Subject: Servo motor for our indexing axes

Hello,

We build packaging machines whose axes index, stop and reverse all day. We need a low-inertia brushless AC servo motor for them, 6,000 a year.

It runs from our 230 V three-phase drive, which gives 8.6 A rms continuously and 45 A peak for a second. We need 1.8 kW at 3500 rpm, 6.21 N m at continuous stall and 19.8 N m peak. Rotor inertia must stay under 0.0005 kg m², and cogging under 0.1 N m peak to peak. We need no brake.

The flange is IEC 60072 FF115: pilot 95 j6 and four M8 bolts on a 115 mm circle, with standard washers and nuts on the motor side. The shaft end is 19 j6 x 40, plain for our clamping hubs, with an M6 centre thread. Belts pull 550 N at mid-length at 3500 rpm for 20,000 hours, and up to 820 N at low speed.

Behind the mounting face we have 190 mm, and above the shaft axis 95 mm. Mass is limited to 6 kg.

Our cables end in two bayonet plugs of shell size 16, one with 4 contacts for power and one with 19 for feedback. They come from the shaft end. The drive expects a 5 V incremental encoder with 2000 lines, index and commutation tracks, and a normally closed over-temperature contact.

The motor sits with its shaft level on an aluminium plate of 305 x 305 x 12.7 mm, in air up to 40 °C. Protection is IP51.

We understand that you have the usual motor maker's shop, with winding, machining, sheet metal, welding and painting, and outside foundries, forges, moulders, extruders, press shops, board makers and catalogue suppliers.

Regards,
Machine design, packaging division

## Design

**What the limits leave for the rotor**

Rated torque is 1800 W / 366.5 rad/s = 4.9 N m, so the 6.21 N m stall point sizes the motor. Torque grows with D²L and inertia with D⁴L. A rotor of 52 mm with a 76.2 mm magnet stack has π/4 × 52² × 76.2 = 162,000 mm³. Stall then asks 6.21 / (2 × 0.000162) = 19 kPa of shear in the air gap, which suits a motor cooled only by its plate and still air.

Cores and the shaft inside them give 2.3, the magnets 1.4 and the rest 0.4 × 10⁻⁴ kg m², together 0.00041. Peak torque accelerates this at 19.8 / 0.00041 = 48,300 rad/s².

| Choice | Taken | Alternative | Why it loses |
|---|---|---|---|
| Rotor | 52 x 76.2 | 70 x 42, same torque | inertia x (70/52)² = 0.0007 |
| | | 44 x 106 | 30 mm longer: 202 mm behind the face |
| Winding | one coil on each of 12 teeth | coils spanning several teeth | end turns cross over other coils: a longer motor and more copper loss |
| Magnet rows | three, stepped | one straight row | cogging estimated above 2 N m |
| Frame metal | aluminium, about 1.2 kg | cast iron | 2 kg more: 7.1 kg |
| Receptacles | side by side | one above the other | 31 mm more height: 115 mm |

**Torque without cogging**

Eight poles over twelve teeth cog every 15°. Three rows turned 5° from one to the next cancel this; the estimate is 0.03 N m. The two end cores are alike, with the keyway 5° off a facet's middle. The front one goes on turned over.

Each magnet pulls 0.0101 kg × 0.0237 m × 366.5² = 32 N outward, or 0.08 MPa on its glue. A 0.3 mm glass band holds it if the bond fails: 8 × 32 N / 2π on 7.6 mm² is 5 MPa, and such bands bear hundreds. The running gap is (53 − 52)/2 = 0.5 mm. A key carries the torque, since a sintered core should not be pressed on hard: the fit is only 0.006 to 0.024 mm.

**A winding for 230 V**

Each tooth has 25 turns of 1.1 mm wire, four coils in series a phase, in star. A slot holds 50 × 0.95 = 47.5 mm² of copper in about 131 mm², a fill of 36 %, so a needle winder can work through the mouths of a closed ring. The ring keeps the bore true without joints between teeth.

The estimate is 0.52 N m per ampere of crest current, hence 6.3 N m at 12.2 A crest (8.6 A rms), 21.7 N m at 45 A, where the iron saturates, and a back EMF of 156 V rms between lines at 3500 rpm. Paper liners and wedges stand 2.3 mm out of the stack to lengthen the path from wire to iron.

**Holding the stator in 3 mm of aluminium**

The housing stays 98 mm wide, and its corners 8.3 mm from the bolt axes, so a centred M8 washer of 8 mm radius fits. That leaves 3 mm of wall at the flats over the 92 mm stator seat. A 0.15 mm shrink fit puts roughly 0.15/92 × 70,000 = 114 MPa into it. An extruded wall yields near 170 MPa; whether it takes this for good, after 220 °C and with the dowel's hole, must be tested before release. A die-cast one would carry it through its pores.

Aluminium grows faster than iron, so the grip fades with heat. When the thermal switches open, the estimated worst case is 50 N m against 19.8. This needs the seat bored to the measured stacks of each lot.

**Bearings and belt pull**

The belt acts 37.5 mm ahead of the front bearing's middle, and the bearings are 116 mm apart. The front one carries 550 × 153.5/116 = 728 N. A 6304 (15.9 kN) gives (15,900/728)³ × 10⁶ / (60 × 3500) = 49,600 h. Its 52 mm seat also takes an optional shaft seal.

At 820 N the shaft's relief at this bearing's shoulder, 19.5 mm across, sees 29,300 N mm / 728 mm³ = 40 MPa. Peak torque and a notch factor of 3 make it 3 × √(40² + 3 × 13.6²) = 139 MPa; C45 endures about 250 MPa.

A bevelled circlip wedges the front bearing, so the shaft has no end float. The rear 6202 slides under a 60 N wave washer, as shaft and housing grow differently. An O-ring in each seat stops the outer ring from creeping in warm aluminium.

**Encoder, leads and sealing**

The encoder sits on the shaft's rear stub. A folded steel flexure holds it against turning but gives with run-out; its slots allow timing to the winding. Three 155 °C switches, one a phase, lie in series.

Both receptacles face forward from a connector housing on the rear bell. Its leads drop through a window and end in two keyed plugs and an earth terminal. Bare lands pass through the gaskets of cover and connector housing, limit their squeeze and carry earth.

**Pieces and processes at 6,000 a year**

| Pieces | Material | Process and what it asks |
|---|---|---|
| Front and rear bell, rear cover, connector housing | aluminium A380 | die-cast: draft, even walls, stock only on machined faces |
| Housing | aluminium 6063-T6 | extruded: constant section; bored in one chucking |
| 152 laminations | M400-50A | stamped: bore and rim in one stroke |
| 2 end insulators | PPS-GF40 | moulded: hollow crowns; one mould for both ends |
| 12 liners, 12 wedges | aramid paper | die-cut |
| 12 coils | enamelled copper | needle-wound |
| Connection board | FR4 | four-layer board |
| Shaft | steel C45 | turned; seats ground in one holding |
| 3 rotor cores | sintered phosphorus iron | pressed with keyway; bore ground |
| 2 balance rings | aluminium 6061-T6 | turned |
| Flexure | spring steel 301 | stamped and folded |
| 2 flat gaskets | FKM | die-cut |
| 2 dust caps | TPE | moulded |

Bearings, magnets, encoder, receptacles, plugs, switches, O-rings, screws and the warning label are bought.

**Order of assembly and service**

1. Wind the stator, solder its board and varnish it. Heat the housing to 220 °C and drop the stator in; a dowel clocks it.
2. Build and balance the rotor, press on the rear bearing and then the front bell with its bearing, and guide the rotor in.
3. Fit the rear bell, then the encoder.
4. Screw on the wired connector housing, connect its plugs and earth from the rear, and close the cover. Stick the warning label on top of the housing.

For service, eight cover screws open the encoder chamber.

**Check against the brief**

| Target | Verdict |
|---|---|
| 1.8 kW, 6.21 and 19.8 N m | to be tested; estimates 6.3 and 21.7 N m |
| Inertia under 0.0005 kg m² | met, 0.00041 |
| Cogging under 0.1 N m | to be tested; estimate 0.03 |
| 230 V, no brake | back EMF 156 V, the winding's drop at rated load to be worked out; no brake fitted |
| 190 mm, 95 mm, 6 kg | met: 171.9 mm, 83.9 mm, 5.1 kg |
| 550 N for 20,000 h | rolling life met, 49,600 h; grease life when hot to be tested |
| 820 N | met: 139 MPa at the shaft's notch against about 250 MPa, 1,085 N on a 6304 with a static rating of 7.8 kN |
| FF115, M8 nuts, shaft end | met as drawn; 0.3 mm beside a centred washer, which the tolerance and paint of the housing's corners must not use up |
| Plugs, encoder, over-temperature contact | shells and signals met; contact positions open |
| 40 °C on the plate | to be tested |
| IP51 | to be tested; only with the shaft level, as there is no shaft seal |

Heat is the tightest point. At rated output I estimate 170 W of loss, a 126 °C case and 115 °C round an encoder rated for 120 °C. Should the test show more, an encoder with a higher rating is needed. The switches open at about a tenth more current. As metal at 126 °C burns at once, a yellow hot-surface label sits on top of the housing, and the motor's manual must call for the machine's own guards to keep hands off it; whether the customer's machines have them is still to be asked. The contacts lie where their wires reach best, so the inserts must be checked against the customer's plugs before release. Between its screws the rear cover keeps only about half of its gasket's 0.2 mm squeeze. If it leaks in the IP51 test, it must get more screws or a thicker plate.

design.py (build123d, millimetres) builds the pieces and their assembly, and ends with product, the parts list, where each made piece names the folder of its shop programs. Its other words: bodies: what moves as one, the first standing still; joins: how the copies of a body hold; joints: a tree, each at 0 in the pose drawn; flexible: thin and springy; cables: drawn only; order: each copy with the way it comes from, and how far; show: about six seconds of the product at work; stands: false if it is held, hung or bolted down; mounted: what a wall, door or bench holds; in_place: wound, tied or threaded where it sits; yearly: how many are made in a year; spec: the ratings, loads, sizes and flows of such a product; drives: what moves each axis; tools: tool points with their payload; tolerances: datums, sizes and fits that matter, by piece. Part 1 of 2:

FILE: design.py
"""Low-inertia brushless AC servo motor: 230 V, 1.8 kW, 3500 rpm, 6.21 N m stall, flange FF115."""

import math
from functools import cache

from build123d import *


# Pieces on the motor's axis have z toward the rear and y up. A station is a distance behind the mounting face.

# ---- Main sizes
BODY_L, FLANGE, TOP = 171.9, 98, 83.9  # mounting face to rear; flange square; axis to the top of the connector housing
HALF = FLANGE / 2
STOCK = 0.6  # on the machined faces of the castings
DRAFT, DRAFT_IN = 1, 2  # outside and inside of the castings
PITCH = {3: 0.5, 4: 0.7, 6: 1, 8: 1}
CLEAR = {3: 3.4, 4: 4.5}
DRILL_POINT = 140
LEAD_IN = 0.6  # chamfer of spigots and bores
SEAT_PLAY = 0.08  # a spigot in its register
GASKET_T, GASKET_GAP = 0.5, 0.4  # free and squeezed
LAND_D, LAND_HOLE = 5, 5.4  # bare lands round the screws of cover and connector housing stand through the gaskets: they set the squeeze and carry the earth
CORD, CORD_GROOVE_W, CORD_GROOVE_DEEP, CORD_GROOVE_AT = 1.5, 2.1, 1.15, 1.6  # O-rings on the spigots
CREEP_GROOVE_DEEP = 1.25  # an O-ring in each bearing seat keeps the outer ring from creeping in the warm aluminium

# ---- Front bell: IEC 60072 flange FF115, pilot 95 j6
FLANGE_T, FLANGE_R, BOLT_CIRCLE, BOLT_HOLE = 10.2, 7.5, 115, 10
PILOT_D, PILOT_H, PILOT_BORE, HUB_D = 95, 2.9, 86, 62
PILOT_RELIEF_AT, PILOT_RELIEF, PILOT_RELIEF_FLOOR = 45.3, (23, 35.5), 0.4  # the pilot is set back beside each body screw: radius, angles, station
RIB_W, RIB_H, RIB_PAD_AT, RIB_PAD_SPAN, RIB_PAD_W, EJECTOR_D, EJECTOR_DEEP = 9.5, 2, 40, 14.4, 6.6, 5, 0.3
POCKET_FLOOR, FRONT_WALL = 9, 3
RIB_CORE_AT, RIB_CORE_L, RIB_CORE_W, RIB_CORE_FLOOR = 36, 7.5, 5, 2.5  # ribs and ears are cored from behind
PAD_CORE, EAR_CORE = (39.8, 3, 9), (48.4, 3.2, 6.5)  # radius, width, half angle
SCREW_A, SCREW_B, NOTCH_R, NOTCH_DEEP, NOTCH_SLOPE = 45, 26.3, 4.2, 6, 32  # body screws and their notches
BODY_SCREW_L, BODY_TAP = 16, 13.5
SPIGOT_L, SPIGOT_WALL = 5, 3.7
FRONT_BEARING, FRONT_BEARING_AT = (20, 52, 15, 29.5), 10  # 6304: bore, outside, width, inner ring; the bore also takes the optional 20 x 52 x 7 shaft seal
FRONT_SEAT = FRONT_BEARING[1] - 0.025  # N7
BEARING_SEAL_D, BEARING_SEAL_T = 46, 1
FRONT_SHOULDER_D, FRONT_HUB_END = 45.5, 27.2
# The bevelled circlip springs out along its groove's flank until it has wedged the bearing against the shoulder, so the shaft has no end float.
CLIP_T, CLIP_D, CLIP_LUG, CLIP_B, CLIP_HOLE, CLIP_GAP = 2, 55, 6.7, 4.7, 2.5, 7.6  # 52 x 2, as it sits
CLIP_GROOVE, CLIP_BEVEL, CLIP_RELIEF = 56, 15, 0.3
FRONT_CREEP_AT = FRONT_BEARING_AT + FRONT_BEARING[2] / 2

# ---- Housing
HOUSING_L, HOUSING_R = 127, 50.4
CORNER_FLAT = BOLT_CIRCLE / 2 - 8.3  # the corners clear an ISO 7089 washer and an ISO 4032 nut of M8
TOP_LUG_W, TOP_LUG_R, SIDE_LUG_FROM, SIDE_LUG_TO, SIDE_LUG_R, ROOT_R = 62, 3, 22, 31.5, 1.2, 0.8
EXTRUDED_BORE, FRONT_REGISTER, STATOR_SEAT, REAR_REGISTER = 89.5, 91, 92, 93
SEAT_RELIEF_W, SEAT_RELIEF_D = 1.5, 92.4  # at the stator's shoulder
JOINT = FLANGE_T + HOUSING_L  # station of the rear bell's face
LABEL_AT, LABEL_R, LABEL_CORNER, LABEL_T = 60, 15, 2, 0.2  # the hot-surface label on top of the housing: the case reaches 126 C

# ---- Stator: 12 teeth, 25 turns each, four coils in series a phase, in star
TEETH, SHEETS, SHEET_T, STACK_AT = 12, 152, 0.5, 38
STACK_END = STACK_AT + SHEETS * SHEET_T
SHRINK_FIT = 0.15  # the seat is bored so much under the measured stacks of each lot; the housing goes on at 220 C, and still grips when the thermal switches open
DOWEL_D, DOWEL_L, DOWEL_HOLE, DOWEL_ANGLE, DOWEL_AT = 4, 5, 3.98, 270, STACK_END - 6  # it clocks the stack as this drops in, and carries no load
DOWEL_TIP = HALF - DOWEL_L
DOWEL_GROOVE_W, DOWEL_GROOVE_FLOOR = 4.2, DOWEL_TIP - 0.2
STATOR_BORE, TOOTH_W, TOOTH_ROOT, TOOTH_NECK, TIP_T, SLOT_MOUTH, SLOT_R = 53, 7.5, 41, 28.3, 1, 2.8, 0.5
PEG_AT, PEG_HOLE, PEG_D, PEG_L, PEG_ANGLES = 43.2, 2.5, 2.25, 2.5, (90, 210, 330)
# The liner turns in under the tooth tips and the wedge laps these lips; both stand out of the stack, so that each way from wire to iron is 2.5 or longer.
LINER_T, LINER_R, LINER_LIP_AT, LINER_PROUD = 0.25, 0.35, 28.2, 2.3
WEDGE_T, WEDGE_W, WEDGE_AT, WEDGE_NOSE = 0.25, 6.4, LINER_LIP_AT + LINER_T, 0.5
CAP_D, CAP_T, CAP_BORE, CAP_WALL, CAP_WALL_H, CAP_LIP_T, CAP_LIP_H, CROWN_R, CROWN_HOLLOW = 90, 1.2, 54, 1.7, 8.5, 1.5, 9.6, 3.6, 4.1  # end insulator
POST_AT, POST_D, POST_H, POST_PIN_D, POST_PIN_L, POST_ANGLES = 42.8, 3.2, 13, 2, 3.8, (0, 150, 240)  # uneven, so that the board fits one way; they enter it before the terminals
TERMINAL_AT, TERMINAL_T, TERMINAL_W, TERMINAL_FOOT, TERMINAL_FORK, TERMINAL_PROUD, POCKET_WALL = 42.5, 0.8, 3.2, 3, 3, 0.8, 1.1  # a fork for each end of each coil
COPPER, WIRE = 1.1, 1.18  # bare and over its enamel of grade 2
TAIL_H, TAIL_BEND, TAIL_END = 10.3, 1.7, 43.2  # the winder lays the coil's ends outward into the forks
WIRE_PITCH, FIRST_ROW, FIRST_LAYER, CROSSOVER_LIFT = 1.19, 39.85, 4.6, 0.76
LAYERS = (range(10), range(9, 0, -1), range(1, 7))  # the rows that each layer fills, counted from the yoke
TURN_AT = LINER_PROUD + CROWN_R + WIRE / 2 - FIRST_LAYER  # the end turns lie on the insulator's crown
BOARD_D, BOARD_BORE, BOARD_T, BOARD_AT, TERMINAL_HOLE, POST_HOLE, HEADER_HOLE = 90, 54, 1.6, STACK_END + POST_H, 1.7, 2.2, 1.5
HEADER, HEADER_AT, HEADER_ANGLE, HEADER_PITCH, HEADER_PIN, HEADER_FLOOR = (7, 17, 12), 30.5, 75, 5.08, 1.2, 4  # the phases' socket on the board
PHASE_PLUG, PHASE_PLUG_AT = (5, 15, 15), BOARD_AT + BOARD_T + HEADER_FLOOR
SWITCH, SWITCH_ANGLES, SWITCH_PROUD = (5.4, 2.6, 13.5), (120, 150, 180), 4.5  # one on the flank of a coil of each phase

# ---- Rotor: 8 poles in three rows
POLES, ROWS, ROW_L = 8, 3, 25.4
SKEW = 360 / math.lcm(TEETH, POLES) / ROWS  # from row to row, a third of a cogging period, so that the rows' cogging cancels
ROTOR_AT = (STACK_AT + STACK_END - ROWS * ROW_L) / 2
ROTOR_END = ROTOR_AT + ROWS * ROW_L
CORE_FLATS, CORE_BORE, CORE_FIT, CORE_KEYWAY_R = 44, 25, 0.015, 0.8  # the fit only centres; the key carries the torque
MAGNET_D, MAGNET_W, BAND_T, BAND_LAP = 51.4, 16.4, 0.3, 3.5  # the band laps onto the balance rings
RING_T, RING_BORE = 4, 24.95  # still tight at 125 C
KEY_B, KEY_H, KEY_L, KEY_T1, KEY_T2, KEYWAY_B = 8, 7, 70, 4, 3.3, 7.97  # DIN 6885 A, keyway P9
KEY_AT = (ROTOR_AT + ROTOR_END) / 2

# ---- Rear bell and cover
COVER_T, COVER_LIP_T, COVER_LIP_H, COVER_LIP_PLAY = 3, 2, 2.8, 0.4
COVER_GASKET_T, COVER_GAP, COVER_BAND = 1, 0.8, 3  # free, squeezed, and its width inside the lands
COVER_AT = BODY_L - COVER_T
BELL_L = COVER_AT - COVER_GAP - JOINT
BELL_R, BELL_FLANGE_T, CHEEK_H, CHEEK_R, PAD_W, PAD_H = 47.9, 5.5, 44.8, 3.5, 71, 49.5
CHAMBER_R, CHAMBER_W, CHAMBER_H, REAR_WALL = 44, 63.4, 43, 3.2
COVER_SCREW, COVER_TOP_SCREW, COVER_LOW_SCREW = (44.3, 16.8), (19, 45.3), (43.2, 300)  # x and y in the cheeks and under the pad; radius and angle below
COVER_BOSS_D, COVER_TAP, COUNTERSINK = 8.4, 7.2, 6.72
REAR_BEARING, REAR_BEARING_AT = (15, 35, 11, 21.4), 128  # 6202
WAVE_OD, WAVE_ID, WAVE_T, WAVE_H, WAVE_PRESS = 34.6, 29, 0.4, 1.7, 0.3
REAR_HUB_D, REAR_HUB_FROM, REAR_HUB_TO, REAR_SHAFT_HOLE, REAR_SLIDE = 43, 127 - JOINT, 6.5, 15, 0.02
REAR_FLOOR = REAR_BEARING_AT + REAR_BEARING[2] + WAVE_H - JOINT
REAR_CREEP_AT = REAR_BEARING_AT + REAR_BEARING[2] / 2
LEAD_WINDOW_AT, LEAD_WINDOW_W, LEAD_WINDOW = 31, 13, (62, 152)
BOSS_D, BOSS_H, BOSS_TAP, SPOT_FACE_D, EARTH_BOSS, EARTH_ANGLE = 8, 10.1, 6.6, 12, (28, 20), 112
LUG_HOLE, LUG_PALM, LUG_T, LUG_REACH, LUG_TUBE, LUG_BORE, LUG_BARREL = 4.3, 8, 1.6, 14, 4.2, 2.6, 7  # earth terminal
LOCK_WASHER, LOCK_TEETH = (4.3, 8, 0.8), 14  # DIN 6798 A, as tightened
PAD_WINDOW, PAD_WINDOW_AT = (50, 11), 152

# ---- Connector housing: y toward the rear from its front face, z up from its foot
HOOD_AT, HOOD_BASE = 136, PAD_H + GASKET_GAP
HOOD_W, HOOD_D, HOOD_H, HOOD_R = 69, 14, TOP - HOOD_BASE, 3.5
FOOT_W, FOOT_D, FOOT_T, FOOT_R = 70.6, 35.6, 3.3, 3.5
HUMP_W, HUMP_D, HUMP_SLOPE = 42, 26, 17  # the sloping back that gives the leads room
HOOD_FRONT_T, HOOD_WALL, HOOD_ROOM_W, HOOD_ROOM_H = 5.5, 2.6, 56.4, 28.2
FOOT_SCREW, LONG_SCREW_AT, LONG_SCREW_L, LONG_SCREW_SEAT = (30.2, 163.7), 142, 35, (6.2, 4.2)  # x and station; station; length; counterbore
LONG_SCREW_SLOT = 5  # the counterbore is open toward the front
LONG_SCREW_BOSS, LONG_SCREW_TAP, FOOT_STOCK = 7, 9, 0.7

# ---- Bayonet receptacles, shell size 16 (barrel 25.4, flange 31, holes 24.6 apart), and their dust caps
SOCKET_X, SOCKET_Y, SOCKET_FLANGE, SOCKET_FLANGE_T, SOCKET_HOLES = 18.2, 68.3, 31, 2.5, 24.6
SOCKET_AT = HOOD_AT - GASKET_GAP
SOCKET_COLLAR, SOCKET_BARREL, SOCKET_MOUTH, SOCKET_TAIL = (27.5, 5), (25.4, 16.2), (22.6, 11), (22.2, 5.5)  # diameter and length
SOCKET_SEAT, SOCKET_TAP = 23.2, 6.8
POWER_PIN, POWER_PITCH, SIGNAL_PIN, SIGNAL_PITCH, PIN_PROUD = 2.4, 7, 1.6, 4, 8
DUST_CAP_D, DUST_CAP_L, DUST_CAP_R, DUST_CAP_WALL, DUST_CAP_OFF = 29, 19, 9, 0.9, 2.3

# ---- Encoder and its flexure
ENCODER_D, ENCODER_L, ENCODER_AT, ENCODER_SCREW = 48, 14, 146.5, 19.5
ENCODER_END = ENCODER_AT + ENCODER_L
FLEXURE_SEAT = ENCODER_END - JOINT  # the bell's bosses are level with the encoder's back
ENCODER_HUB_D, ENCODER_BORE, ENCODER_HUB_AT, ENCODER_HUB_L = 14, 8, 146, 16.2
FLEXURE_T, FLEXURE_R, FLEXURE_H, FLEXURE_SLOT, FLEXURE_BOSS, FLEXURE_BOSS_W = 0.2, 0.8, 4.5, 3, 31, 6.4
FLEXURE_PAIR, ENCODER_PAIR = 9, 8  # two screws this far apart keep each foot from twisting
BELL_LEG, ENCODER_LEG = (27, 18, 35), (15.5, 14, 23)  # where it stands, its width, where its foot ends
FLEXURE_IN = ((19, 2.5, 2), (4, 10, 3))  # corners of one quarter of the window: x, y, radius
PLUG, PLUG_X, PLUG_Y, PLUG_AT, PLUG_PITCH = (17.5, 7, 3.4), -11.5, 24.5, 155, 1.25
SWITCH_PLUG, SWITCH_PLUG_R, SWITCH_PLUG_ANGLE, SWITCH_PLUG_AT = (5, 7, 3.4), 27, 147, 153

# ---- Shaft: IEC 60072 end 19 j6 x 40, keyless; bearing seats m5
SHAFT_D, SHAFT_OUT, SHOULDER_AT, TIP_CHAMFER, END_TAP, END_SINK, DIMPLE_D, DIMPLE_AT = 19, 40, 0, 0.8, 16, 10, 2.5, -36
SEAT_FIT, RELIEF_W, RELIEF_DEEP, STEP_CHAMFER, SHOULDER_CHAMFER, CENTRE_D = 0.012, 2, 0.25, 0.4, 0.2, 3
COLLAR_D, REAR_COLLAR_D, STUB_COLLAR_D, STUB_THREAD_AT, STUB_THREAD_RELIEF, SHAFT_END = 28, 20, 12, 161.2, 6.6, 167.2
SHAFT_STEPS = [  # diameter, and the station where it ends
    (SHAFT_D, SHOULDER_AT),
    (FRONT_BEARING[0] + SEAT_FIT, FRONT_BEARING_AT + FRONT_BEARING[2]),
    (COLLAR_D, ROTOR_AT - RING_T),
    (CORE_BORE + CORE_FIT, ROTOR_END + RING_T + 1),
    (REAR_COLLAR_D, REAR_BEARING_AT),
    (REAR_BEARING[0] + SEAT_FIT, REAR_BEARING_AT + REAR_BEARING[2] + 0.5),
    (STUB_COLLAR_D, ENCODER_HUB_AT),
    (ENCODER_BORE - 0.01, SHAFT_END),
]
GROUND_STEPS = (0, 1, 3, 5, 7)
SHAFT_RELIEFS = [  # diameter, and the station where it starts
    (FRONT_BEARING[0] - 2 * RELIEF_DEEP, SHAFT_STEPS[1][1] - RELIEF_W),
    (CORE_BORE - 2 * RELIEF_DEEP, SHAFT_STEPS[2][1]),
    (REAR_BEARING[0] - 2 * RELIEF_DEEP, REAR_BEARING_AT),
    (ENCODER_BORE - 2 * RELIEF_DEEP, ENCODER_HUB_AT),
    (STUB_THREAD_RELIEF, STUB_THREAD_AT - RELIEF_W),
]

LOW = (Align.CENTER, Align.CENTER, Align.MIN)
HIGH = (Align.CENTER, Align.CENTER, Align.MAX)
FLIP = Rot(0, 180, 0)
UP = Rot(X=-90)  # turns z to y


def tan(degrees):
    return math.tan(math.radians(degrees))


def polar(radius, degrees):
    return radius * math.cos(math.radians(degrees)), radius * math.sin(math.radians(degrees))


def turned_by(point, degrees):
    moved = Vector(*point).rotate(Axis.Z, degrees)
    return moved.X, moved.Y


def four(x, y):
    return [(x, y), (-x, y), (-x, -y), (x, -y)]


TOOTH_ANGLES = [360 * i / TEETH for i in range(TEETH)]
BOLTS = [polar(BOLT_CIRCLE / 2, 45 + 90 * i) for i in range(4)]
REAR_SCREWS = four(SCREW_A, SCREW_B)
FRONT_SCREWS = REAR_SCREWS + four(SCREW_B, SCREW_A)
COVER_SCREWS = four(*COVER_SCREW) + [(side * x, y) for x, y in (COVER_TOP_SCREW, polar(*COVER_LOW_SCREW)) for side in (1, -1)]
COVER_NOTCH_WAYS = (0, 180, 180, 0, 90, 90, COVER_LOW_SCREW[1], 180 - COVER_LOW_SCREW[1])  # from each of these to the nearest edge
FLEXURE_SCREWS, ENCODER_SCREWS = four(FLEXURE_BOSS, FLEXURE_PAIR / 2), four(ENCODER_PAIR / 2, ENCODER_SCREW)
FOOT_SCREWS = [(side * FOOT_SCREW[0], FOOT_SCREW[1]) for side in (1, -1)]
HOOD_SCREWS = [*FOOT_SCREWS, (0, LONG_SCREW_AT)]
SOCKET_SCREWS = [(side * SOCKET_X + x, SOCKET_Y + y) for side in (1, -1) for x, y in four(SOCKET_HOLES / 2, SOCKET_HOLES / 2)]
POWER_PINS = four(POWER_PITCH / 2, POWER_PITCH / 2)
SIGNAL_PINS = [((i - (4 - abs(row)) / 2) * SIGNAL_PITCH, row * SIGNAL_PITCH * math.sqrt(3) / 2) for row in range(-2, 3) for i in range(5 - abs(row))]
TURNS = [(layer, FIRST_ROW - row * WIRE_PITCH, FIRST_LAYER + layer * WIRE_PITCH) for layer, rows in enumerate(LAYERS) for row in rows]
FORKS = (-TURNS[0][2], TURNS[-1][2])  # across the tooth, for the coil's start and finish
PRONG_W = (TERMINAL_W - COPPER) / 2
TERMINAL_POST = (PRONG_W - TERMINAL_W) / 2  # from the fork to the prong that goes on into the board
COIL_STARTS, COIL_ENDS = [[turned_by((TERMINAL_AT, w + TERMINAL_POST), a) for a in TOOTH_ANGLES] for w in FORKS]
HEADER_WAYS = [(0, i * HEADER_PITCH) for i in (-1, 0, 1)]
HEADER_PADS = [turned_by((HEADER_AT, w), HEADER_ANGLE) for _, w in HEADER_WAYS]
SWITCH_AT = ((TURNS[-1][1] + TURNS[-len(LAYERS[-1])][1]) / 2, -TURNS[-1][2] - (WIRE + SWITCH[1]) / 2)  # flat on the outer layer
MAGNET_PLACES = [(row, 360 * i / POLES + (row - 1) * SKEW) for row in range(ROWS) for i in range(POLES)]
POSTS = [polar(POST_AT, a) for a in POST_ANGLES]
PEGS = [polar(PEG_AT, a) for a in PEG_ANGLES]


# ---------------------------------------------------------------- shared features
def half_section(*corners):
    """Corners (r, z) of what is revolved about z."""
    with BuildSketch(Plane.XZ) as section:
        Polygon(*corners, align=None)
    return section.sketch


def rounded_outline(corners):
    """A polygon from corners (x, y) or (x, y, radius)."""
    with BuildSketch() as outline:
        Polygon(*[c[:2] for c in corners], align=None)
        for x, y, radius in [c for c in corners if len(c) == 3]:
            fillet(outline.vertices().sort_by_distance((x, y, 0))[0], radius)
    return outline.sketch


def symmetric(right):
    """An outline from the corners of its right half, in the order of rising y."""
    return rounded_outline(right + [(-c[0], *c[1:]) for c in right[::-1]])


def sharp_corners(sketch):
    """The vertices at which an outline changes direction."""
    corners = []
    for wire in sketch.wires():
        edges = wire.order_edges()
        corners += [b @ 0 for a, b in zip(edges, [*edges[1:], edges[0]]) if (a % 1).get_angle(b % 0) > 1]
    return [v for v in sketch.vertices() if any((Vector(v) - c).length < 1e-4 for c in corners)]


def drafted(sketch, start, end, angle):
    """A sketch extruded from z = start to z = end, its walls leaning in by the angle on the way."""
    root = Plane((0, 0, start), z_dir=(0, 0, end - start))
    prisms = [Solid.extrude(face.moved(Pos(Z=start)), (0, 0, end - start)) for face in sketch.faces()]
    return Part([p.draft([f for f in p.faces() if abs(f.normal_at().Z) < 0.5], root, angle) for p in prisms])


def drill_depth(d, thread):
    """How deep the tip of the tap drill goes."""
    return thread + 3 * PITCH[d] + (d - PITCH[d]) / 2 / tan(DRILL_POINT / 2)


@cache
def tapped(d, thread):
    """A blind tapped hole, from z = 0 down."""
    core = (d - PITCH[d]) / 2
    with BuildPart() as hole:
        revolve(half_section((0, 0), (0, -drill_depth(d, thread)), (core, -thread - 3 * PITCH[d]), (core, -thread), (d / 2, -thread), (d / 2, 0)), Axis.Z)
    return hole.part


def spigot_cut(register, reach):
    """What the lathe takes off round a spigot that stands on z = 0: shoulder, seat, O-ring groove, lead-in and end."""
    r, root, groove = (register - SEAT_PLAY) / 2, register / 2 - CORD_GROOVE_DEEP, CORD_GROOVE_AT + CORD_GROOVE_W
    inner, top = register / 2 - SPIGOT_WALL - 1, SPIGOT_L + 2 * STOCK
    return half_section((r, 0), (reach, 0), (reach, top), (inner, top), (inner, SPIGOT_L), (r - LEAD_IN, SPIGOT_L), (r, SPIGOT_L - LEAD_IN),
                        (r, groove), (root, groove), (root, CORD_GROOVE_AT), (r, CORD_GROOVE_AT))


def creep_groove(bearing, middle):
    """The groove for the O-ring in a bearing's seat."""
    root, start, end = bearing[1] / 2 + CREEP_GROOVE_DEEP, middle - CORD_GROOVE_W / 2, middle + CORD_GROOVE_W / 2
    return half_section((0, start), (root, start), (root, end), (0, end))


def clip_flank(radius):
    """The station of the circlip's bevel, and of its groove's flank, at a radius."""
    return FRONT_BEARING_AT - CLIP_T + (radius - FRONT_BEARING[1] / 2) * tan(CLIP_BEVEL)


# ---------------------------------------------------------------- castings and housing
def rib_hollows():
    with BuildSketch() as hollows:
        with PolarLocations(RIB_CORE_AT, 4, 45):
            RectangleRounded(RIB_CORE_L, RIB_CORE_W, 1.5)
        for radius, width, half in (PAD_CORE, EAR_CORE):
            for angle in range(45, 360, 90):
                SlotArc(Edge.make_circle(radius, start_angle=angle - half, end_angle=angle + half), width)
        fillet(sharp_corners(hollows.sketch_local), 0.8)
    return drafted(hollows.sketch, POCKET_FLOOR + FRONT_WALL + 1, RIB_CORE_FLOOR, 3)


@cache
def front_bell_casting():
    back, nose, wall_back = FLANGE_T + STOCK, -PILOT_H - STOCK, POCKET_FLOOR + FRONT_WALL
    pilot, spigot, bore = PILOT_D / 2 + STOCK, FRONT_REGISTER / 2, FRONT_BEARING[1] / 2
    seat_end, spigot_end, slope = FRONT_BEARING_AT + FRONT_BEARING[2] - STOCK, back + SPIGOT_L, tan(DRAFT_IN)
    with BuildPart() as bell:
        with BuildSketch(mode=Mode.PRIVATE) as flange:
            RectangleRounded(FLANGE, FLANGE, FLANGE_R)
        add(drafted(flange.sketch, back, -STOCK, DRAFT))
        revolve(half_section((0, nose), (pilot - 0.1, nose), (pilot, -STOCK), (spigot + STOCK, back), (spigot + STOCK - 0.2, spigot_end), (spigot - SPIGOT_WALL + 0.3, spigot_end),
                             (spigot - SPIGOT_WALL, wall_back), (HUB_D / 2, wall_back), (HUB_D / 2 - (FRONT_HUB_END - wall_back) * slope, FRONT_HUB_END), (0, FRONT_HUB_END)), Axis.Z)
        fillet([e for e in bell.edges().filter_by(GeomType.CIRCLE) if abs(e.arc_center.Z - wall_back) < 1e-6], 1)
        revolve(half_section((0, nose), (bore - 0.3, nose), (bore - 0.3 - (seat_end - nose) * tan(1.5), seat_end), (FRONT_SHOULDER_D / 2, seat_end),
                             (FRONT_SHOULDER_D / 2 - 0.2, FRONT_HUB_END), (0, FRONT_HUB_END)), Axis.Z, mode=Mode.SUBTRACT)
        # the trough between hub and pilot, and four deep pockets between the ribs
        flare = (PILOT_H + STOCK - RIB_H) / 2 * tan(25)
        revolve(half_section((HUB_D / 2 - flare, nose), (PILOT_BORE / 2 + flare, nose), (PILOT_BORE / 2 - flare, -RIB_H), (HUB_D / 2 + flare, -RIB_H)), Axis.Z, mode=Mode.SUBTRACT)
        with BuildSketch(mode=Mode.PRIVATE) as pocket:
            Circle(PILOT_BORE / 2)
            Circle(HUB_D / 2, mode=Mode.SUBTRACT)
            with PolarLocations(RIB_PAD_AT, 4, 45):
                Rectangle(RIB_PAD_AT, RIB_W, mode=Mode.SUBTRACT)
                with Locations((RIB_PAD_W / 2, 0)):
                    RectangleRounded(2 * RIB_PAD_W, RIB_PAD_SPAN + RIB_PAD_W, RIB_PAD_W / 2, mode=Mode.SUBTRACT)
            fillet(sharp_corners(pocket.sketch_local), 1.2)
        for core in drafted(pocket.sketch, nose, POCKET_FLOOR, DRAFT_IN).solids():
            add(core.fillet(0.6, core.faces().sort_by(Axis.Z)[-1].edges()), mode=Mode.SUBTRACT)
        with Locations((0, 0, -RIB_H)), PolarLocations(RIB_PAD_AT - 0.3, 4, 45), Locations((0, RIB_PAD_SPAN / 2), (0, -RIB_PAD_SPAN / 2)):
            Cone(EJECTOR_D / 2, EJECTOR_D / 2 - 0.1, EJECTOR_DEEP, align=LOW, mode=Mode.SUBTRACT)
        add(rib_hollows(), mode=Mode.SUBTRACT)
        # a notch for each body screw, on both sides of each ear
        corner = (SCREW_B + NOTCH_R, SCREW_A - NOTCH_R / tan(45 - NOTCH_SLOPE / 2))
        notch = rounded_outline([(*corner, NOTCH_R), (corner[0], HALF + 2), (corner[0] - (HALF + 2 - corner[1]) / tan(NOTCH_SLOPE), HALF + 2)])
        notch_cut = drafted(notch, NOTCH_DEEP, nose, -1.5)
        with BuildSketch(mode=Mode.PRIVATE) as relief:
            Polygon((0, 0), *[polar(pilot + 1, a) for a in PILOT_RELIEF], align=None)
            Circle(PILOT_RELIEF_AT, mode=Mode.SUBTRACT)
            fillet(sharp_corners(relief.sketch_local), 0.8)
        relief_cut = drafted(relief.sketch, PILOT_RELIEF_FLOOR, nose, -3)
        with PolarLocations(0, 4):
            add([notch_cut, notch_cut.mirror(Plane.YZ)], mode=Mode.SUBTRACT)
            add([relief_cut, relief_cut.mirror(Plane.YZ)], mode=Mode.SUBTRACT)
        with Locations((0, 0, -STOCK)), Locations(*BOLTS):
            Cone(BOLT_HOLE / 2 - 0.3, BOLT_HOLE / 2 - 0.9, back + STOCK, align=LOW, mode=Mode.SUBTRACT)
    return bell.part


def make_front_bell():
    pilot, bore, nose, reach = PILOT_D / 2, FRONT_SEAT / 2, -PILOT_H - STOCK, FLANGE
    seat_end, root, groove_end = FRONT_BEARING_AT + FRONT_BEARING[2], CLIP_GROOVE / 2, FRONT_BEARING_AT + CLIP_RELIEF
    with BuildPart() as bell:
        add(front_bell_casting())
        revolve(half_section((0, nose), (reach, nose), (reach, 0), (pilot, 0), (pilot, LEAD_IN - PILOT_H), (pilot - LEAD_IN, -PILOT_H), (bore + LEAD_IN, -PILOT_H), (bore, LEAD_IN - PILOT_H),
                             (bore, clip_flank(bore)), (root, clip_flank(root)), (root, groove_end), (bore, groove_end), (bore, seat_end), (0, seat_end)), Axis.Z, mode=Mode.SUBTRACT)
        revolve(creep_groove(FRONT_BEARING, FRONT_CREEP_AT), Axis.Z, mode=Mode.SUBTRACT)
        revolve(spigot_cut(FRONT_REGISTER, reach).moved(Pos(Z=FLANGE_T)), Axis.Z, mode=Mode.SUBTRACT)
        with Locations(*BOLTS):
            Hole(BOLT_HOLE / 2)
        with Locations((0, 0, NOTCH_DEEP)), Locations(*FRONT_SCREWS):
            Cylinder(CLEAR[4] / 2, FLANGE_T, align=LOW, mode=Mode.SUBTRACT)
    return bell.part


def barrel_outline():
    """What the housing and the rear bell's flange have in common."""
    with BuildSketch() as outline:
        Circle(HOUSING_R)
        Rectangle(FLANGE, FLANGE, mode=Mode.INTERSECT)
        Rectangle(2 * CORNER_FLAT, 2 * CORNER_FLAT, rotation=45, mode=Mode.INTERSECT)
        RectangleRounded(TOP_LUG_W, FLANGE, TOP_LUG_R)
    return outline.sketch


@cache
def housing_outline():
    with BuildSketch() as outline:
        add(barrel_outline())
        with GridLocations(0, SIDE_LUG_FROM + SIDE_LUG_TO, 1, 2):
            RectangleRounded(FLANGE, SIDE_LUG_TO - SIDE_LUG_FROM, SIDE_LUG_R)
        fillet(sharp_corners(outline.sketch_local), ROOT_R)
    return outline.sketch


def housing_bore():
    """Corners (r, z) from front to rear: front register, the shoulder that the stator stops on, its seat, rear register."""
    front, seat, rear = FRONT_REGISTER / 2, STATOR_SEAT / 2, REAR_REGISTER / 2
    shoulder, seat_end, ramp = STACK_AT - FLANGE_T, STACK_END - FLANGE_T + 1, LEAD_IN / tan(30)
    return [(front + LEAD_IN, 0), (front, ramp), (front, shoulder), (seat, shoulder), (seat, seat_end), (rear, seat_end + 2), (rear, HOUSING_L - ramp), (rear + LEAD_IN, HOUSING_L)]


DOWEL_PLACE = Pos(*polar(DOWEL_TIP, DOWEL_ANGLE), DOWEL_AT) * Rot(Z=DOWEL_ANGLE) * Rot(Y=90)  # at its tip, with z pointing out of the motor


def make_housing():
    with BuildPart() as housing:
        extrude(housing_outline(), amount=HOUSING_L)
        revolve(half_section((0, 0), *housing_bore(), (0, HOUSING_L)), Axis.Z, mode=Mode.SUBTRACT)
        with Locations((0, 0, STACK_AT - FLANGE_T)):
            Cylinder(SEAT_RELIEF_D / 2, SEAT_RELIEF_W, align=LOW, mode=Mode.SUBTRACT)
        with Locations(*[Pos(*p) * FLIP for p in FRONT_SCREWS], *[Pos(*p, HOUSING_L) for p in REAR_SCREWS]):
            add(tapped(4, BODY_TAP), mode=Mode.SUBTRACT)
        with Locations((0, 0, -FLANGE_T)), Locations(DOWEL_PLACE):
            Cylinder(DOWEL_HOLE / 2, 2 * DOWEL_L, align=LOW, mode=Mode.SUBTRACT)
    return housing.part


@cache
def bell_outline(inset=0.0, pad_top=PAD_H):
    """The rear bell's body at its root, or so much smaller further up its draft."""
    with BuildSketch() as outline:
        Circle(BELL_R - inset)
        RectangleRounded(FLANGE - 2 * inset, CHEEK_H - 2 * inset, CHEEK_R - inset)
        with Locations((0, pad_top)):
            RectangleRounded(PAD_W - 2 * inset, PAD_H, 1, align=(Align.CENTER, Align.MAX))
        fillet(sharp_corners(outline.sketch_local), 1 + inset)
    return outline.sketch


def cover_outline():
    return bell_outline(round((BELL_L + STOCK) * tan(DRAFT), 2))


@cache
def chamber_outline(inset=0.0, boss=COVER_BOSS_D):
    with BuildSketch() as outline:
        Circle(CHAMBER_R - inset)
        with Locations((0, CHAMBER_H - inset)):
            RectangleRounded(CHAMBER_W - 2 * inset, CHAMBER_H, 3 - inset, align=(Align.CENTER, Align.MAX))
        with Locations((0, CHAMBER_H - inset)):
            Rectangle(FLANGE, FLANGE, align=(Align.CENTER, Align.MIN), mode=Mode.SUBTRACT)
        with Locations(*COVER_SCREWS):
            Circle(boss / 2 + inset, mode=Mode.SUBTRACT)
        fillet(sharp_corners(outline.sketch_local), 3 - inset)
    return outline.sketch


def pad_window(below=4.5, above=2.0):
    """The way for the leads through the top of the rear bell."""
    with BuildSketch() as window:
        RectangleRounded(*PAD_WINDOW, 4)
    return drafted(window.sketch, CHAMBER_H - below, PAD_H + above, -DRAFT_IN).moved(Pos(Z=PAD_WINDOW_AT - JOINT) * UP)


@cache
def rear_bell_casting():
    back, pad_top, slope = BELL_L + STOCK, PAD_H + 0.9, tan(DRAFT_IN)
    spigot, spigot_end, bore, hub = REAR_REGISTER / 2, -SPIGOT_L - STOCK, REAR_BEARING[1] / 2, REAR_HUB_D / 2
    with BuildPart() as bell:
        with BuildSketch(mode=Mode.PRIVATE) as flange:
            add(barrel_outline())
            RectangleRounded(FLANGE, 2 * SIDE_LUG_TO, SIDE_LUG_R)
            fillet(sharp_corners(flange.sketch_local), ROOT_R)
        add(drafted(flange.sketch, -STOCK, BELL_FLANGE_T, DRAFT))
        add(drafted(bell_outline(0, pad_top), -STOCK, back, DRAFT))
        chamber = drafted(chamber_outline(), back, REAR_WALL, 1.5)
        add(chamber.fillet(1, chamber.faces().sort_by(Axis.Z)[0].edges()), mode=Mode.SUBTRACT)
        revolve(half_section((spigot + STOCK, -STOCK), (spigot + STOCK - 0.2, spigot_end), (spigot - SPIGOT_WALL + 0.3, spigot_end), (spigot - SPIGOT_WALL, -STOCK)), Axis.Z)
        revolve(half_section((0, REAR_HUB_FROM), (hub - 0.4, REAR_HUB_FROM), (hub, -STOCK), (hub, REAR_WALL), (hub - 0.3, REAR_HUB_TO), (0, REAR_HUB_TO)), Axis.Z)
        with Locations((*EARTH_BOSS, REAR_WALL)):
            Cone(BOSS_D / 2 + 0.3, BOSS_D / 2, BOSS_H + STOCK - REAR_WALL, align=LOW)
        with BuildSketch(mode=Mode.PRIVATE) as bosses, PolarLocations(FLEXURE_BOSS, 2):  # for the flexure's feet
            SlotCenterToCenter(FLEXURE_PAIR, FLEXURE_BOSS_W, rotation=90)
        add(drafted(bosses.sketch, FLEXURE_SEAT + STOCK, REAR_WALL, -DRAFT_IN))
        with BuildSketch(mode=Mode.PRIVATE) as webs, PolarLocations(FLEXURE_BOSS, 2):  # from these bosses to the wall
            Rectangle(CHAMBER_R - FLEXURE_BOSS + 2, 3.2, align=(Align.MIN, Align.CENTER))
        add(drafted(webs.sketch, REAR_WALL - 1, FLEXURE_SEAT - 2, DRAFT_IN))
        with BuildSketch(mode=Mode.PRIVATE) as ribs:  # ribs from the hub to the wall
            for angle in (0, 180, 240, 300):
                with Locations(Rot(Z=angle) * Pos((hub + CHAMBER_R) / 2, 0)):
                    Rectangle(CHAMBER_R - hub + 2, 3)
        add(drafted(ribs.sketch, REAR_WALL - 1, REAR_HUB_TO - 0.5, 3))
        revolve(half_section((0, REAR_HUB_FROM), (bore - 0.3, REAR_HUB_FROM), (bore - 0.3 - (REAR_FLOOR - REAR_HUB_FROM) * slope, REAR_FLOOR - STOCK), (REAR_SHAFT_HOLE / 2 + 0.2, REAR_FLOOR - STOCK),
                             (REAR_SHAFT_HOLE / 2, REAR_HUB_TO), (0, REAR_HUB_TO)), Axis.Z, mode=Mode.SUBTRACT)
        with BuildSketch(mode=Mode.PRIVATE) as window:
            SlotArc(Edge.make_circle(LEAD_WINDOW_AT, start_angle=LEAD_WINDOW[0], end_angle=LEAD_WINDOW[1]), LEAD_WINDOW_W)
        add(drafted(window.sketch, REAR_WALL, -STOCK, 3), mode=Mode.SUBTRACT)
        add(pad_window(), mode=Mode.SUBTRACT)
    return bell.part


def make_rear_bell():
    bore = (REAR_BEARING[1] + REAR_SLIDE) / 2
    with BuildPart() as bell:
        add(rear_bell_casting())
        revolve(spigot_cut(REAR_REGISTER, FLANGE).moved(FLIP), Axis.Z, mode=Mode.SUBTRACT)
        revolve(half_section((0, REAR_HUB_FROM), (bore + LEAD_IN, REAR_HUB_FROM), (bore, REAR_HUB_FROM + LEAD_IN), (bore, REAR_FLOOR), (0, REAR_FLOOR)), Axis.Z, mode=Mode.SUBTRACT)
        revolve(creep_groove(REAR_BEARING, REAR_CREEP_AT - JOINT), Axis.Z, mode=Mode.SUBTRACT)
        split(bisect_by=Plane.XY.offset(BELL_L), keep=Keep.BOTTOM)
        split(bisect_by=Plane.ZX.offset(PAD_H), keep=Keep.BOTTOM)
        for places, high, thread in ((FLEXURE_SCREWS, FLEXURE_SEAT, 3), ([EARTH_BOSS], BOSS_H, 4)):
            with Locations((0, 0, high)), Locations(*places):
                Cylinder(SPOT_FACE_D / 2, STOCK, align=LOW, mode=Mode.SUBTRACT)
                add(tapped(thread, BOSS_TAP), mode=Mode.SUBTRACT)
        with Locations((0, 0, BELL_L)), Locations(*COVER_SCREWS):
            add(tapped(3, COVER_TAP), mode=Mode.SUBTRACT)
        with Locations(*REAR_SCREWS):
            Cylinder(CLEAR[4] / 2, BELL_FLANGE_T, align=LOW, mode=Mode.SUBTRACT)
        with Locations(*[Pos(x, PAD_H, z - JOINT) * Rot(X=-90) for x, z in HOOD_SCREWS]):
            add(tapped(3, LONG_SCREW_TAP), mode=Mode.SUBTRACT)
    return bell.part


GASKET_BOSS_D = LAND_HOLE + 2 * COVER_BAND


@cache
def rear_cover_casting():
    with BuildPart() as cover:
        add(drafted(cover_outline(), 0, COVER_T, 3))
        fillet(cover.faces().sort_by(Axis.Z)[-1].edges(), 0.6)
        add(drafted(chamber_outline(COVER_LIP_PLAY, GASKET_BOSS_D), 0, -COVER_LIP_H, 4))  # the lip that guides it in
        add(drafted(chamber_outline(COVER_LIP_PLAY + COVER_LIP_T, GASKET_BOSS_D), -COVER_LIP_H, 0, 4), mode=Mode.SUBTRACT)
        with Locations(*COVER_SCREWS):
            Cone(LAND_D / 2, LAND_D / 2 + 0.1, COVER_GAP, align=HIGH)
    return cover.part


def make_rear_cover():
    with BuildPart() as cover:
        add(rear_cover_casting())
        with Locations((0, 0, COVER_T)), Locations(*COVER_SCREWS):
            CounterSinkHole(CLEAR[3] / 2, COUNTERSINK / 2, counter_sink_angle=90)
    return cover.part


def socket_core(side, before=2.0):
    """The opening for one receptacle in the front of the connector housing."""
    length = before + HOOD_FRONT_T + 3
    with BuildPart() as core:
        with Locations(Pos(side * SOCKET_X, -before, SOCKET_Y - HOOD_BASE) * Rot(X=-90)):
            Cone(SOCKET_SEAT / 2 + before * tan(3), SOCKET_SEAT / 2 - (length - before) * tan(3), length, align=LOW)
    return core.part


HUMP_FLANK = HUMP_W / 2 + HUMP_D  # x + y along the hump's slanted sides
HUMP_ROOF = Plane((0, HOOD_D - 3, HOOD_H - 0.1), x_dir=(1, 0, 0), z_dir=(0, tan(HUMP_SLOPE), 1))


def hood_room():
    with BuildPart() as room:
        half, rear, inner = HOOD_ROOM_W / 2, HUMP_D - HOOD_WALL, HUMP_FLANK - HOOD_WALL * math.sqrt(2)
        add(drafted(symmetric([(half, HOOD_FRONT_T, 1.5), (half, inner - half, 4), (inner - rear, rear, 4)]), -FOOT_STOCK, HOOD_ROOM_H, 1.5))
        split(bisect_by=HUMP_ROOF.offset(-HOOD_WALL), keep=Keep.BOTTOM)
        with Locations((0, LONG_SCREW_AT - HOOD_AT, -FOOT_STOCK)):
            Cone(LONG_SCREW_BOSS / 2 - 0.3, LONG_SCREW_BOSS / 2 + 0.5, HOOD_H, align=LOW, mode=Mode.SUBTRACT)
    return room.part


@cache
def connector_housing_casting():
    front = -2 * STOCK
    with BuildPart() as hump:
        add(drafted(symmetric([(HOOD_W / 2 - 3, HOOD_D - 3), (HOOD_W / 2 - 3, HUMP_FLANK - HOOD_W / 2 + 3, 5), (HUMP_W / 2, HUMP_D, 6)]), -FOOT_STOCK, HOOD_H, DRAFT))
        split(bisect_by=HUMP_ROOF, keep=Keep.BOTTOM)
        fillet([e for e in hump.faces().filter_by(HUMP_ROOF).edges() if abs(e.center().X) > 1 or e.center().Y > HOOD_D], 2.5)
    with BuildPart() as foot:
        add(drafted(symmetric([(FOOT_W / 2, front, FOOT_R), (FOOT_W / 2, FOOT_D, FOOT_R)]), -FOOT_STOCK, FOOT_T, 3))
        fillet(foot.faces().sort_by(Axis.Z)[-1].edges(), 1.8)
    with BuildPart() as hood:
        add(drafted(symmetric([(HOOD_W / 2, front), (HOOD_W / 2, HOOD_D)]), -FOOT_STOCK, HOOD_H, DRAFT))
        fillet([e for e in hood.faces().sort_by(Axis.Z)[-1].edges() if abs(e.center().X) > 1], HOOD_R)
        fillet([e for e in hood.faces().sort_by(Axis.Y)[-1].edges() if e.center().Z > 0], 2)
        add([foot.part, hump.part])
        add([hood_room(), socket_core(1), socket_core(-1)], mode=Mode.SUBTRACT)
    return hood.part


def make_connector_housing():
    with BuildPart() as hood:
        add(connector_housing_casting())
        split(bisect_by=Plane.XY, keep=Keep.TOP)
        with Locations(*[(x, z - HOOD_AT) for x, z in HOOD_SCREWS]):
            Cylinder(LAND_D / 2, GASKET_GAP, align=HIGH)
        split(bisect_by=Plane.XZ, keep=Keep.BOTTOM)
        with Locations((0, LONG_SCREW_AT - HOOD_AT, HOOD_H)):
            CounterBoreHole(CLEAR[3] / 2, LONG_SCREW_SEAT[0] / 2, LONG_SCREW_SEAT[1])
            Box(LONG_SCREW_SLOT, HOOD_D, LONG_SCREW_SEAT[1], align=(Align.CENTER, Align.MAX, Align.MAX), mode=Mode.SUBTRACT)
        with Locations(*[(x, z - HOOD_AT) for x, z in FOOT_SCREWS]):
            Hole(CLEAR[3] / 2)
        with Locations(*[Pos(x, 0, y - HOOD_BASE) * Rot(X=90) for x, y in SOCKET_SCREWS]):
            add(tapped(3, SOCKET_TAP), mode=Mode.SUBTRACT)
    return hood.part


def make_dust_cap():
    """Its rim lies on z = 0; it grips the receptacle's collar."""
    with BuildPart() as cap:
        Cone(DUST_CAP_D / 2, DUST_CAP_D / 2 - DUST_CAP_L * tan(0.6), DUST_CAP_L, align=LOW)
        fillet(cap.faces().sort_by(Axis.Z)[-1].edges(), DUST_CAP_R)
        offset(amount=-DUST_CAP_WALL, openings=cap.faces().sort_by(Axis.Z)[0])
    return cap.part


def make_cover_gasket():
    """One closed band that runs inside all the screws."""
    with BuildPart() as gasket:
        with BuildSketch() as band:
            add(cover_outline())
            add(chamber_outline(0, GASKET_BOSS_D), mode=Mode.SUBTRACT)
            for place, way in zip(COVER_SCREWS, COVER_NOTCH_WAYS):
                SlotCenterPoint(Vector(place) + Vector(polar(LAND_HOLE, way)), place, LAND_HOLE, mode=Mode.SUBTRACT)
            fillet(sharp_corners(band.sketch_local), 0.5)
        extrude(amount=COVER_GASKET_T)
    return gasket.part


def make_foot_gasket():
    """It covers the connector housing's foot, and has the same origin."""
    with BuildPart() as gasket:
        with BuildSketch():
            RectangleRounded(FOOT_W, FOOT_D, FOOT_R, align=(Align.CENTER, Align.MIN))
            with Locations((0, PAD_WINDOW_AT - HOOD_AT)):
                RectangleRounded(*PAD_WINDOW, 4, mode=Mode.SUBTRACT)
            with Locations(*[(x, z - HOOD_AT) for x, z in HOOD_SCREWS]):
                Circle(LAND_HOLE / 2, mode=Mode.SUBTRACT)
        extrude(amount=GASKET_T)
    return gasket.part


# ---------------------------------------------------------------- stator
HALF_SLOT = 180 / TEETH


def slot_corners(mouth):
    """One slot, centred on +x; its mouth runs in to x = mouth."""
    side = [(STATOR_BORE / 2 + TIP_T, -SLOT_MOUTH / 2), (*turned_by((TOOTH_NECK, TOOTH_W / 2), -HALF_SLOT), SLOT_R), (*turned_by((TOOTH_ROOT, TOOTH_W / 2), -HALF_SLOT), SLOT_R)]
    return [(mouth, -SLOT_MOUTH / 2), *side, *[(c[0], -c[1], *c[2:]) for c in side[::-1]], (mouth, SLOT_MOUTH / 2)]


def dowel_groove(angle=DOWEL_ANGLE):
    with BuildSketch() as groove, PolarLocations(DOWEL_GROOVE_FLOOR, 1, angle):
        RectangleRounded(DOWEL_D, DOWEL_GROOVE_W, 0.3, align=(Align.MIN, Align.CENTER))
    return groove.sketch


def make_lamination():
    with BuildPart() as sheet:
        with BuildSketch():
            Circle((STATOR_SEAT + SHRINK_FIT) / 2)
            Circle(STATOR_BORE / 2, mode=Mode.SUBTRACT)
            with PolarLocations(0, TEETH, HALF_SLOT):
                add(rounded_outline(slot_corners(STATOR_BORE / 2 - 1)), mode=Mode.SUBTRACT)
            with Locations(*PEGS):
                Circle(PEG_HOLE / 2, mode=Mode.SUBTRACT)
            add(dowel_groove(), mode=Mode.SUBTRACT)
        extrude(amount=SHEET_T)
    return sheet.part


LINER_L = SHEETS * SHEET_T + 2 * LINER_PROUD


def liner_corners(inset):
    """The liner's back, or so far inside it, from the tip of one lip to the tip of the other."""
    root, wall, lip = TOOTH_ROOT - inset * tan(45 + HALF_SLOT / 2), TOOTH_W / 2 + inset, LINER_LIP_AT + inset
    floor, corner = turned_by((root, wall), -HALF_SLOT)
    side = [(lip, -SLOT_MOUTH / 2), (lip, corner + (floor - lip) * tan(HALF_SLOT)), (floor, corner)]
    return [*side, *[(x, -y) for x, y in side[::-1]]]


def make_slot_liner():
    outer, inner = liner_corners(0), liner_corners(LINER_T)
    with BuildPart() as liner:
        extrude(rounded_outline([outer[0], *[(*c, LINER_R + LINER_T) for c in outer[1:-1]], outer[-1], inner[-1], *[(*c, LINER_R) for c in inner[-2:0:-1]], inner[0]]), amount=LINER_L)
    return liner.part


def make_slot_wedge():
    """It shuts the slot, lying between the innermost turns and the liner's lips."""
    with BuildPart() as wedge:
        with BuildSketch() as strip:
            Rectangle(LINER_L, WEDGE_W)
            chamfer(strip.vertices(), WEDGE_NOSE)
        extrude(amount=WEDGE_T)
    return wedge.part


def crown_pockets():
    """The hollows under the end insulator's crowns."""
    with BuildSketch() as pockets:
        with PolarLocations((TOOTH_ROOT + CAP_BORE / 2 + CAP_LIP_T) / 2, TEETH):
            RectangleRounded(TOOTH_ROOT - CAP_BORE / 2 - CAP_LIP_T, TOOTH_W - 2 * CAP_T, 1.2)
    return drafted(pockets.sketch, 0, CROWN_HOLLOW, 12)


def make_end_insulator():
    """It lies on the end of the stack at z = 0: a crown and a lip on each tooth, a wall round the coils with pockets for the terminals, posts for the board."""
    inner = CAP_BORE / 2
    with BuildPart() as tooth:
        with BuildSketch(Plane.YZ.offset(inner + CAP_LIP_T / 2)):
            with Locations((0, LINER_PROUD)):
                Circle(CROWN_R)
                Rectangle(TOOTH_W, TOOTH_W, align=(Align.CENTER, Align.MAX), mode=Mode.SUBTRACT)
        extrude(amount=TOOTH_ROOT - inner)
        with Locations((inner, 0)):
            Box(TOOTH_ROOT - inner + CAP_LIP_T / 2, TOOTH_W, LINER_PROUD, align=(Align.MIN, Align.CENTER, Align.MIN))
        with BuildSketch(mode=Mode.PRIVATE) as lip, Locations((inner + CAP_LIP_T / 2, 0)):
            Rectangle(CAP_LIP_T, TOOTH_W)
        add(drafted(lip.sketch, LINER_PROUD, CAP_LIP_H, 1.5))
    with BuildPart() as cap:
        with BuildSketch():
            Circle(CAP_D / 2)
            RegularPolygon(TOOTH_ROOT, TEETH, major_radius=False, rotation=HALF_SLOT, mode=Mode.SUBTRACT)
            add(dowel_groove(180 - DOWEL_ANGLE), mode=Mode.SUBTRACT)  # turned over at the front, it passes the dowel
        extrude(amount=CAP_T)
        with BuildSketch(mode=Mode.PRIVATE) as wall:
            RegularPolygon(TOOTH_ROOT + CAP_WALL, TEETH, major_radius=False, rotation=HALF_SLOT)
            with PolarLocations(TERMINAL_AT, TEETH), Locations(*[(0, w) for w in FORKS]):
                RectangleRounded(TERMINAL_T + 2 * POCKET_WALL, TERMINAL_W + 2 * POCKET_WALL, 0.5)
            RegularPolygon(TOOTH_ROOT, TEETH, major_radius=False, rotation=HALF_SLOT, mode=Mode.SUBTRACT)
        add(drafted(wall.sketch, CAP_T, CAP_WALL_H, 0.8))
        with PolarLocations(0, TEETH):
            add(tooth.part)
        add(crown_pockets(), mode=Mode.SUBTRACT)
        with PolarLocations(TERMINAL_AT, TEETH), Locations(*[(0, w, CAP_WALL_H) for w in FORKS]):
            Box(TERMINAL_T, TERMINAL_W, TERMINAL_FOOT, align=HIGH, mode=Mode.SUBTRACT)
        with Locations(*POSTS):
            with Locations((0, 0, CAP_T)):
                Cone(POST_D / 2 + 0.2, POST_D / 2, POST_H - CAP_T, align=LOW)
            with Locations((0, 0, POST_H)):
                Cone(POST_PIN_D / 2, POST_PIN_D / 2 - 0.05, POST_PIN_L, align=LOW)
        chamfer(cap.edges().group_by(Axis.Z)[-1], 0.5)
        with Locations(*PEGS):
            Cone(PEG_D / 2 - 0.15, PEG_D / 2, PEG_L, align=HIGH)
    return cap.part

def coil_corners():
    """The ends of the straight runs of the wire, from the fork at its start to the fork at its finish; an arc leads from each run to the next."""
    stack = SHEETS * SHEET_T
    rise, crossovers = stack + TAIL_H - TAIL_BEND, [stack + TURN_AT + CROSSOVER_LIFT * (a[0] + b[0]) for a, b in zip(TURNS, TURNS[1:])]
    runs = [(Vector(TAIL_END, FORKS[0], stack + TAIL_H), Vector(TURNS[0][1] + TAIL_BEND, FORKS[0], stack + TAIL_H))]
    for (_, r, w), start, end in zip(TURNS, [rise, *crossovers], [*crossovers, rise]):
        runs += [(Vector(r, -w, start), Vector(r, -w, -TURN_AT)), (Vector(r, w, -TURN_AT), Vector(r, w, end))]
    return runs + [(Vector(TURNS[-1][1] + TAIL_BEND, FORKS[1], stack + TAIL_H), Vector(TAIL_END, FORKS[1], stack + TAIL_H))]


def make_coil():
    """25 turns in three layers round the tooth on +x; z = 0 is the front of the stack."""
    runs = coil_corners()
    with BuildPart() as coil:
        with BuildLine():
            for (a, b), (c, _) in zip(runs, runs[1:]):
                Line(a, b)
                TangentArc(b, c, tangent=b - a)
            Line(*runs[-1])
        with BuildSketch(Plane(runs[0][0], z_dir=(1, 0, 0))):
            Circle(WIRE / 2)
        sweep()
    return coil.part


def make_coil_terminal():
    """Its foot goes below z = 0; the wire lies along x in its fork, and one prong goes on as the post for the board."""
    top = POST_H + BOARD_T + TERMINAL_PROUD - CAP_WALL_H
    with BuildPart() as terminal:
        with BuildSketch(Plane.YZ):
            with Locations((0, -TERMINAL_FOOT)):
                Rectangle(TERMINAL_W, TERMINAL_FOOT + TERMINAL_FORK, align=(Align.CENTER, Align.MIN))
            with Locations((TERMINAL_POST, 0)):
                Rectangle(PRONG_W, top, align=(Align.CENTER, Align.MIN))
            with Locations((0, TAIL_H - CAP_WALL_H + PRONG_W)):
                SlotOverall(TERMINAL_W, COPPER, rotation=90, mode=Mode.SUBTRACT)
        extrude(amount=TERMINAL_T / 2, both=True)
        chamfer(terminal.faces().sort_by(Axis.Z)[0].edges() + terminal.faces().sort_by(Axis.Z)[-1].edges(), 0.3)
    return terminal.part


def make_connection_board():
    with BuildPart() as board:
        with BuildSketch():
            Circle(BOARD_D / 2)
            Circle(BOARD_BORE / 2, mode=Mode.SUBTRACT)
            for places, hole in ((COIL_STARTS + COIL_ENDS, TERMINAL_HOLE), (HEADER_PADS, HEADER_HOLE), (POSTS, POST_HOLE)):
                with Locations(*places):
                    Circle(hole / 2, mode=Mode.SUBTRACT)
        extrude(amount=BOARD_T)
    return board.part


def make_thermal_switch():
    with BuildPart() as switch:
        Box(*SWITCH, align=HIGH)
        fillet(switch.edges().filter_by(Axis.Z), 1)
    return switch.part


def phase_plug_body():
    with BuildPart() as body:
        Box(*PHASE_PLUG, align=LOW)
        chamfer(body.edges().filter_by(Axis.Z).group_by(Axis.X)[0], 1.2)  # the key
    return body.part


def make_phase_header():
    """It stands on the board at z = 0, with x pointing away from the motor's axis."""
    with BuildPart() as header:
        Box(*HEADER, align=LOW)
        with Locations((0, 0, HEADER_FLOOR)):
            add(phase_plug_body(), mode=Mode.SUBTRACT)
        with Locations((0, 0, -BOARD_T)), Locations(*HEADER_WAYS):
            Cylinder(HEADER_PIN / 2, BOARD_T + HEADER[2] - 2, align=LOW)
    return header.part


def make_phase_plug():
    with BuildPart() as plug:
        add(phase_plug_body())
        with Locations((PHASE_PLUG[0] / 2, 0, PHASE_PLUG[2] - 3)):  # the latch's thumb piece
            Box(3, 4, 5)
        with Locations(*HEADER_WAYS):
            Cylinder(HEADER_PIN / 2, HEADER[2] - HEADER_FLOOR - 1, align=LOW, mode=Mode.SUBTRACT)
            with Locations((0, 0, PHASE_PLUG[2])):
                Cylinder(1.3, 2, align=HIGH, mode=Mode.SUBTRACT)
    return plug.part


def shaft_outline(stock=0.0):
    """Corners (r, z) from the tip to the rear end, with stock on the ground seats."""
    steps = [(d / 2, stock * (i in GROUND_STEPS), z) for i, (d, z) in enumerate(SHAFT_STEPS)]
    (tip, _, _), (seat, _, _), (stub, _, _) = steps[0], steps[1], steps[-1]
    corners = [(tip - TIP_CHAMFER, -SHAFT_OUT), (tip + stock, TIP_CHAMFER + stock - SHAFT_OUT), (tip + stock, SHOULDER_AT - 2 * stock), (seat + stock - SHOULDER_CHAMFER, SHOULDER_AT), (seat + stock, SHOULDER_AT + SHOULDER_CHAMFER)]
    for (r, on, z), (after, after_on, _) in zip(steps[1:], steps[2:]):
        if after > r:
            corners += [(r + on, z), (after - STEP_CHAMFER, z), (after + after_on, z + STEP_CHAMFER + after_on)]
        else:
            corners += [(r + on, z - STEP_CHAMFER - on), (r - STEP_CHAMFER, z), (after + after_on, z)]
    return corners + [(stub + stock, SHAFT_END - TIP_CHAMFER - stock), (stub - TIP_CHAMFER, SHAFT_END)]


def make_shaft():
    with BuildPart() as shaft:
        revolve(half_section((0, -SHAFT_OUT), *shaft_outline(), (0, SHAFT_END)), Axis.Z)
        for d, z in SHAFT_RELIEFS:
            revolve(half_section((d / 2, z), (d / 2 + 1, z), (d / 2 + 1, z + RELIEF_W), (d / 2, z + RELIEF_W)), Axis.Z, mode=Mode.SUBTRACT)
        with Locations(Pos(Z=-SHAFT_OUT) * FLIP):  # centre hole with M6, after DIN 332 D
            add(tapped(6, END_TAP), mode=Mode.SUBTRACT)
            Cone(0, END_SINK / 2, END_SINK / 2 / tan(30), align=HIGH, mode=Mode.SUBTRACT)
        with Locations((0, 0, SHAFT_END)):
            Cone(0, CENTRE_D / 2, CENTRE_D / 2 / tan(30), align=HIGH, mode=Mode.SUBTRACT)
        with BuildSketch(Plane((0, CORE_BORE / 2 - KEY_T1, KEY_AT), x_dir=(0, 0, 1), z_dir=(0, 1, 0))):
            SlotCenterToCenter(KEY_L - KEY_B, KEYWAY_B)
        extrude(amount=KEY_H, mode=Mode.SUBTRACT)
        with Locations(Pos(0, SHAFT_D / 2, DIMPLE_AT) * Rot(X=-90)):  # the index mark
            Cone(0, DIMPLE_D / 2, DIMPLE_D / 2 / tan(60), align=HIGH, mode=Mode.SUBTRACT)
    return shaft.part


def core_opening(bore=CORE_BORE):
    with BuildSketch() as opening:
        Circle(bore / 2)
        RectangleRounded(KEY_B + 0.1, CORE_BORE / 2 + KEY_T2, CORE_KEYWAY_R, align=(Align.CENTER, Align.MIN))
    return opening.sketch


def core_outline(skew):
    with BuildSketch() as outline:
        RegularPolygon(CORE_FLATS / 2, POLES, major_radius=False, rotation=180 / POLES + skew)
        fillet(outline.vertices(), 1)
    return outline.sketch


def make_rotor_core(skew=0.0):
    """The middle one has its keyway under the middle of a facet."""
    with BuildPart() as core:
        extrude(core_outline(skew) - core_opening(), amount=ROW_L)
        with Locations((0, 0, 0), Pos(Z=ROW_L) * FLIP):
            Cone(CORE_BORE / 2 + STEP_CHAMFER, CORE_BORE / 2, STEP_CHAMFER * tan(30), align=LOW, mode=Mode.SUBTRACT)
    return core.part


def make_end_core():
    """Its facets lead the keyway by one step of skew; turned over, they lag it."""
    return make_rotor_core(SKEW)


def make_magnet():
    with BuildPart() as magnet:
        with BuildSketch():
            Circle(MAGNET_D / 2)
            with Locations((CORE_FLATS / 2, 0)):
                Rectangle(MAGNET_D, MAGNET_W, align=(Align.MIN, Align.CENTER), mode=Mode.INTERSECT)
        extrude(amount=ROW_L)
    return magnet.part


def make_ring(bore, outside, width, edge=0.0):
    with BuildPart() as ring:
        Cylinder(outside / 2, width, align=LOW)
        Hole(bore / 2)
        if edge:
            chamfer(ring.edges().filter_by(GeomType.CIRCLE), edge)
    return ring.part


def make_balance_ring():
    return make_ring(RING_BORE, MAGNET_D, RING_T, STEP_CHAMFER)


def make_key():
    with BuildPart() as key:
        with BuildSketch():
            SlotOverall(KEY_L, KEY_B)
        extrude(amount=KEY_H)
        chamfer(key.faces().sort_by(Axis.Z)[0].edges() + key.faces().sort_by(Axis.Z)[-1].edges(), 0.3)
    return key.part


# ---------------------------------------------------------------- encoder
def mirrored_corners(quarter):
    return [(sx * x, sy * y, r) for sx, sy in four(1, 1) for x, y, r in quarter[::sx * sy]]
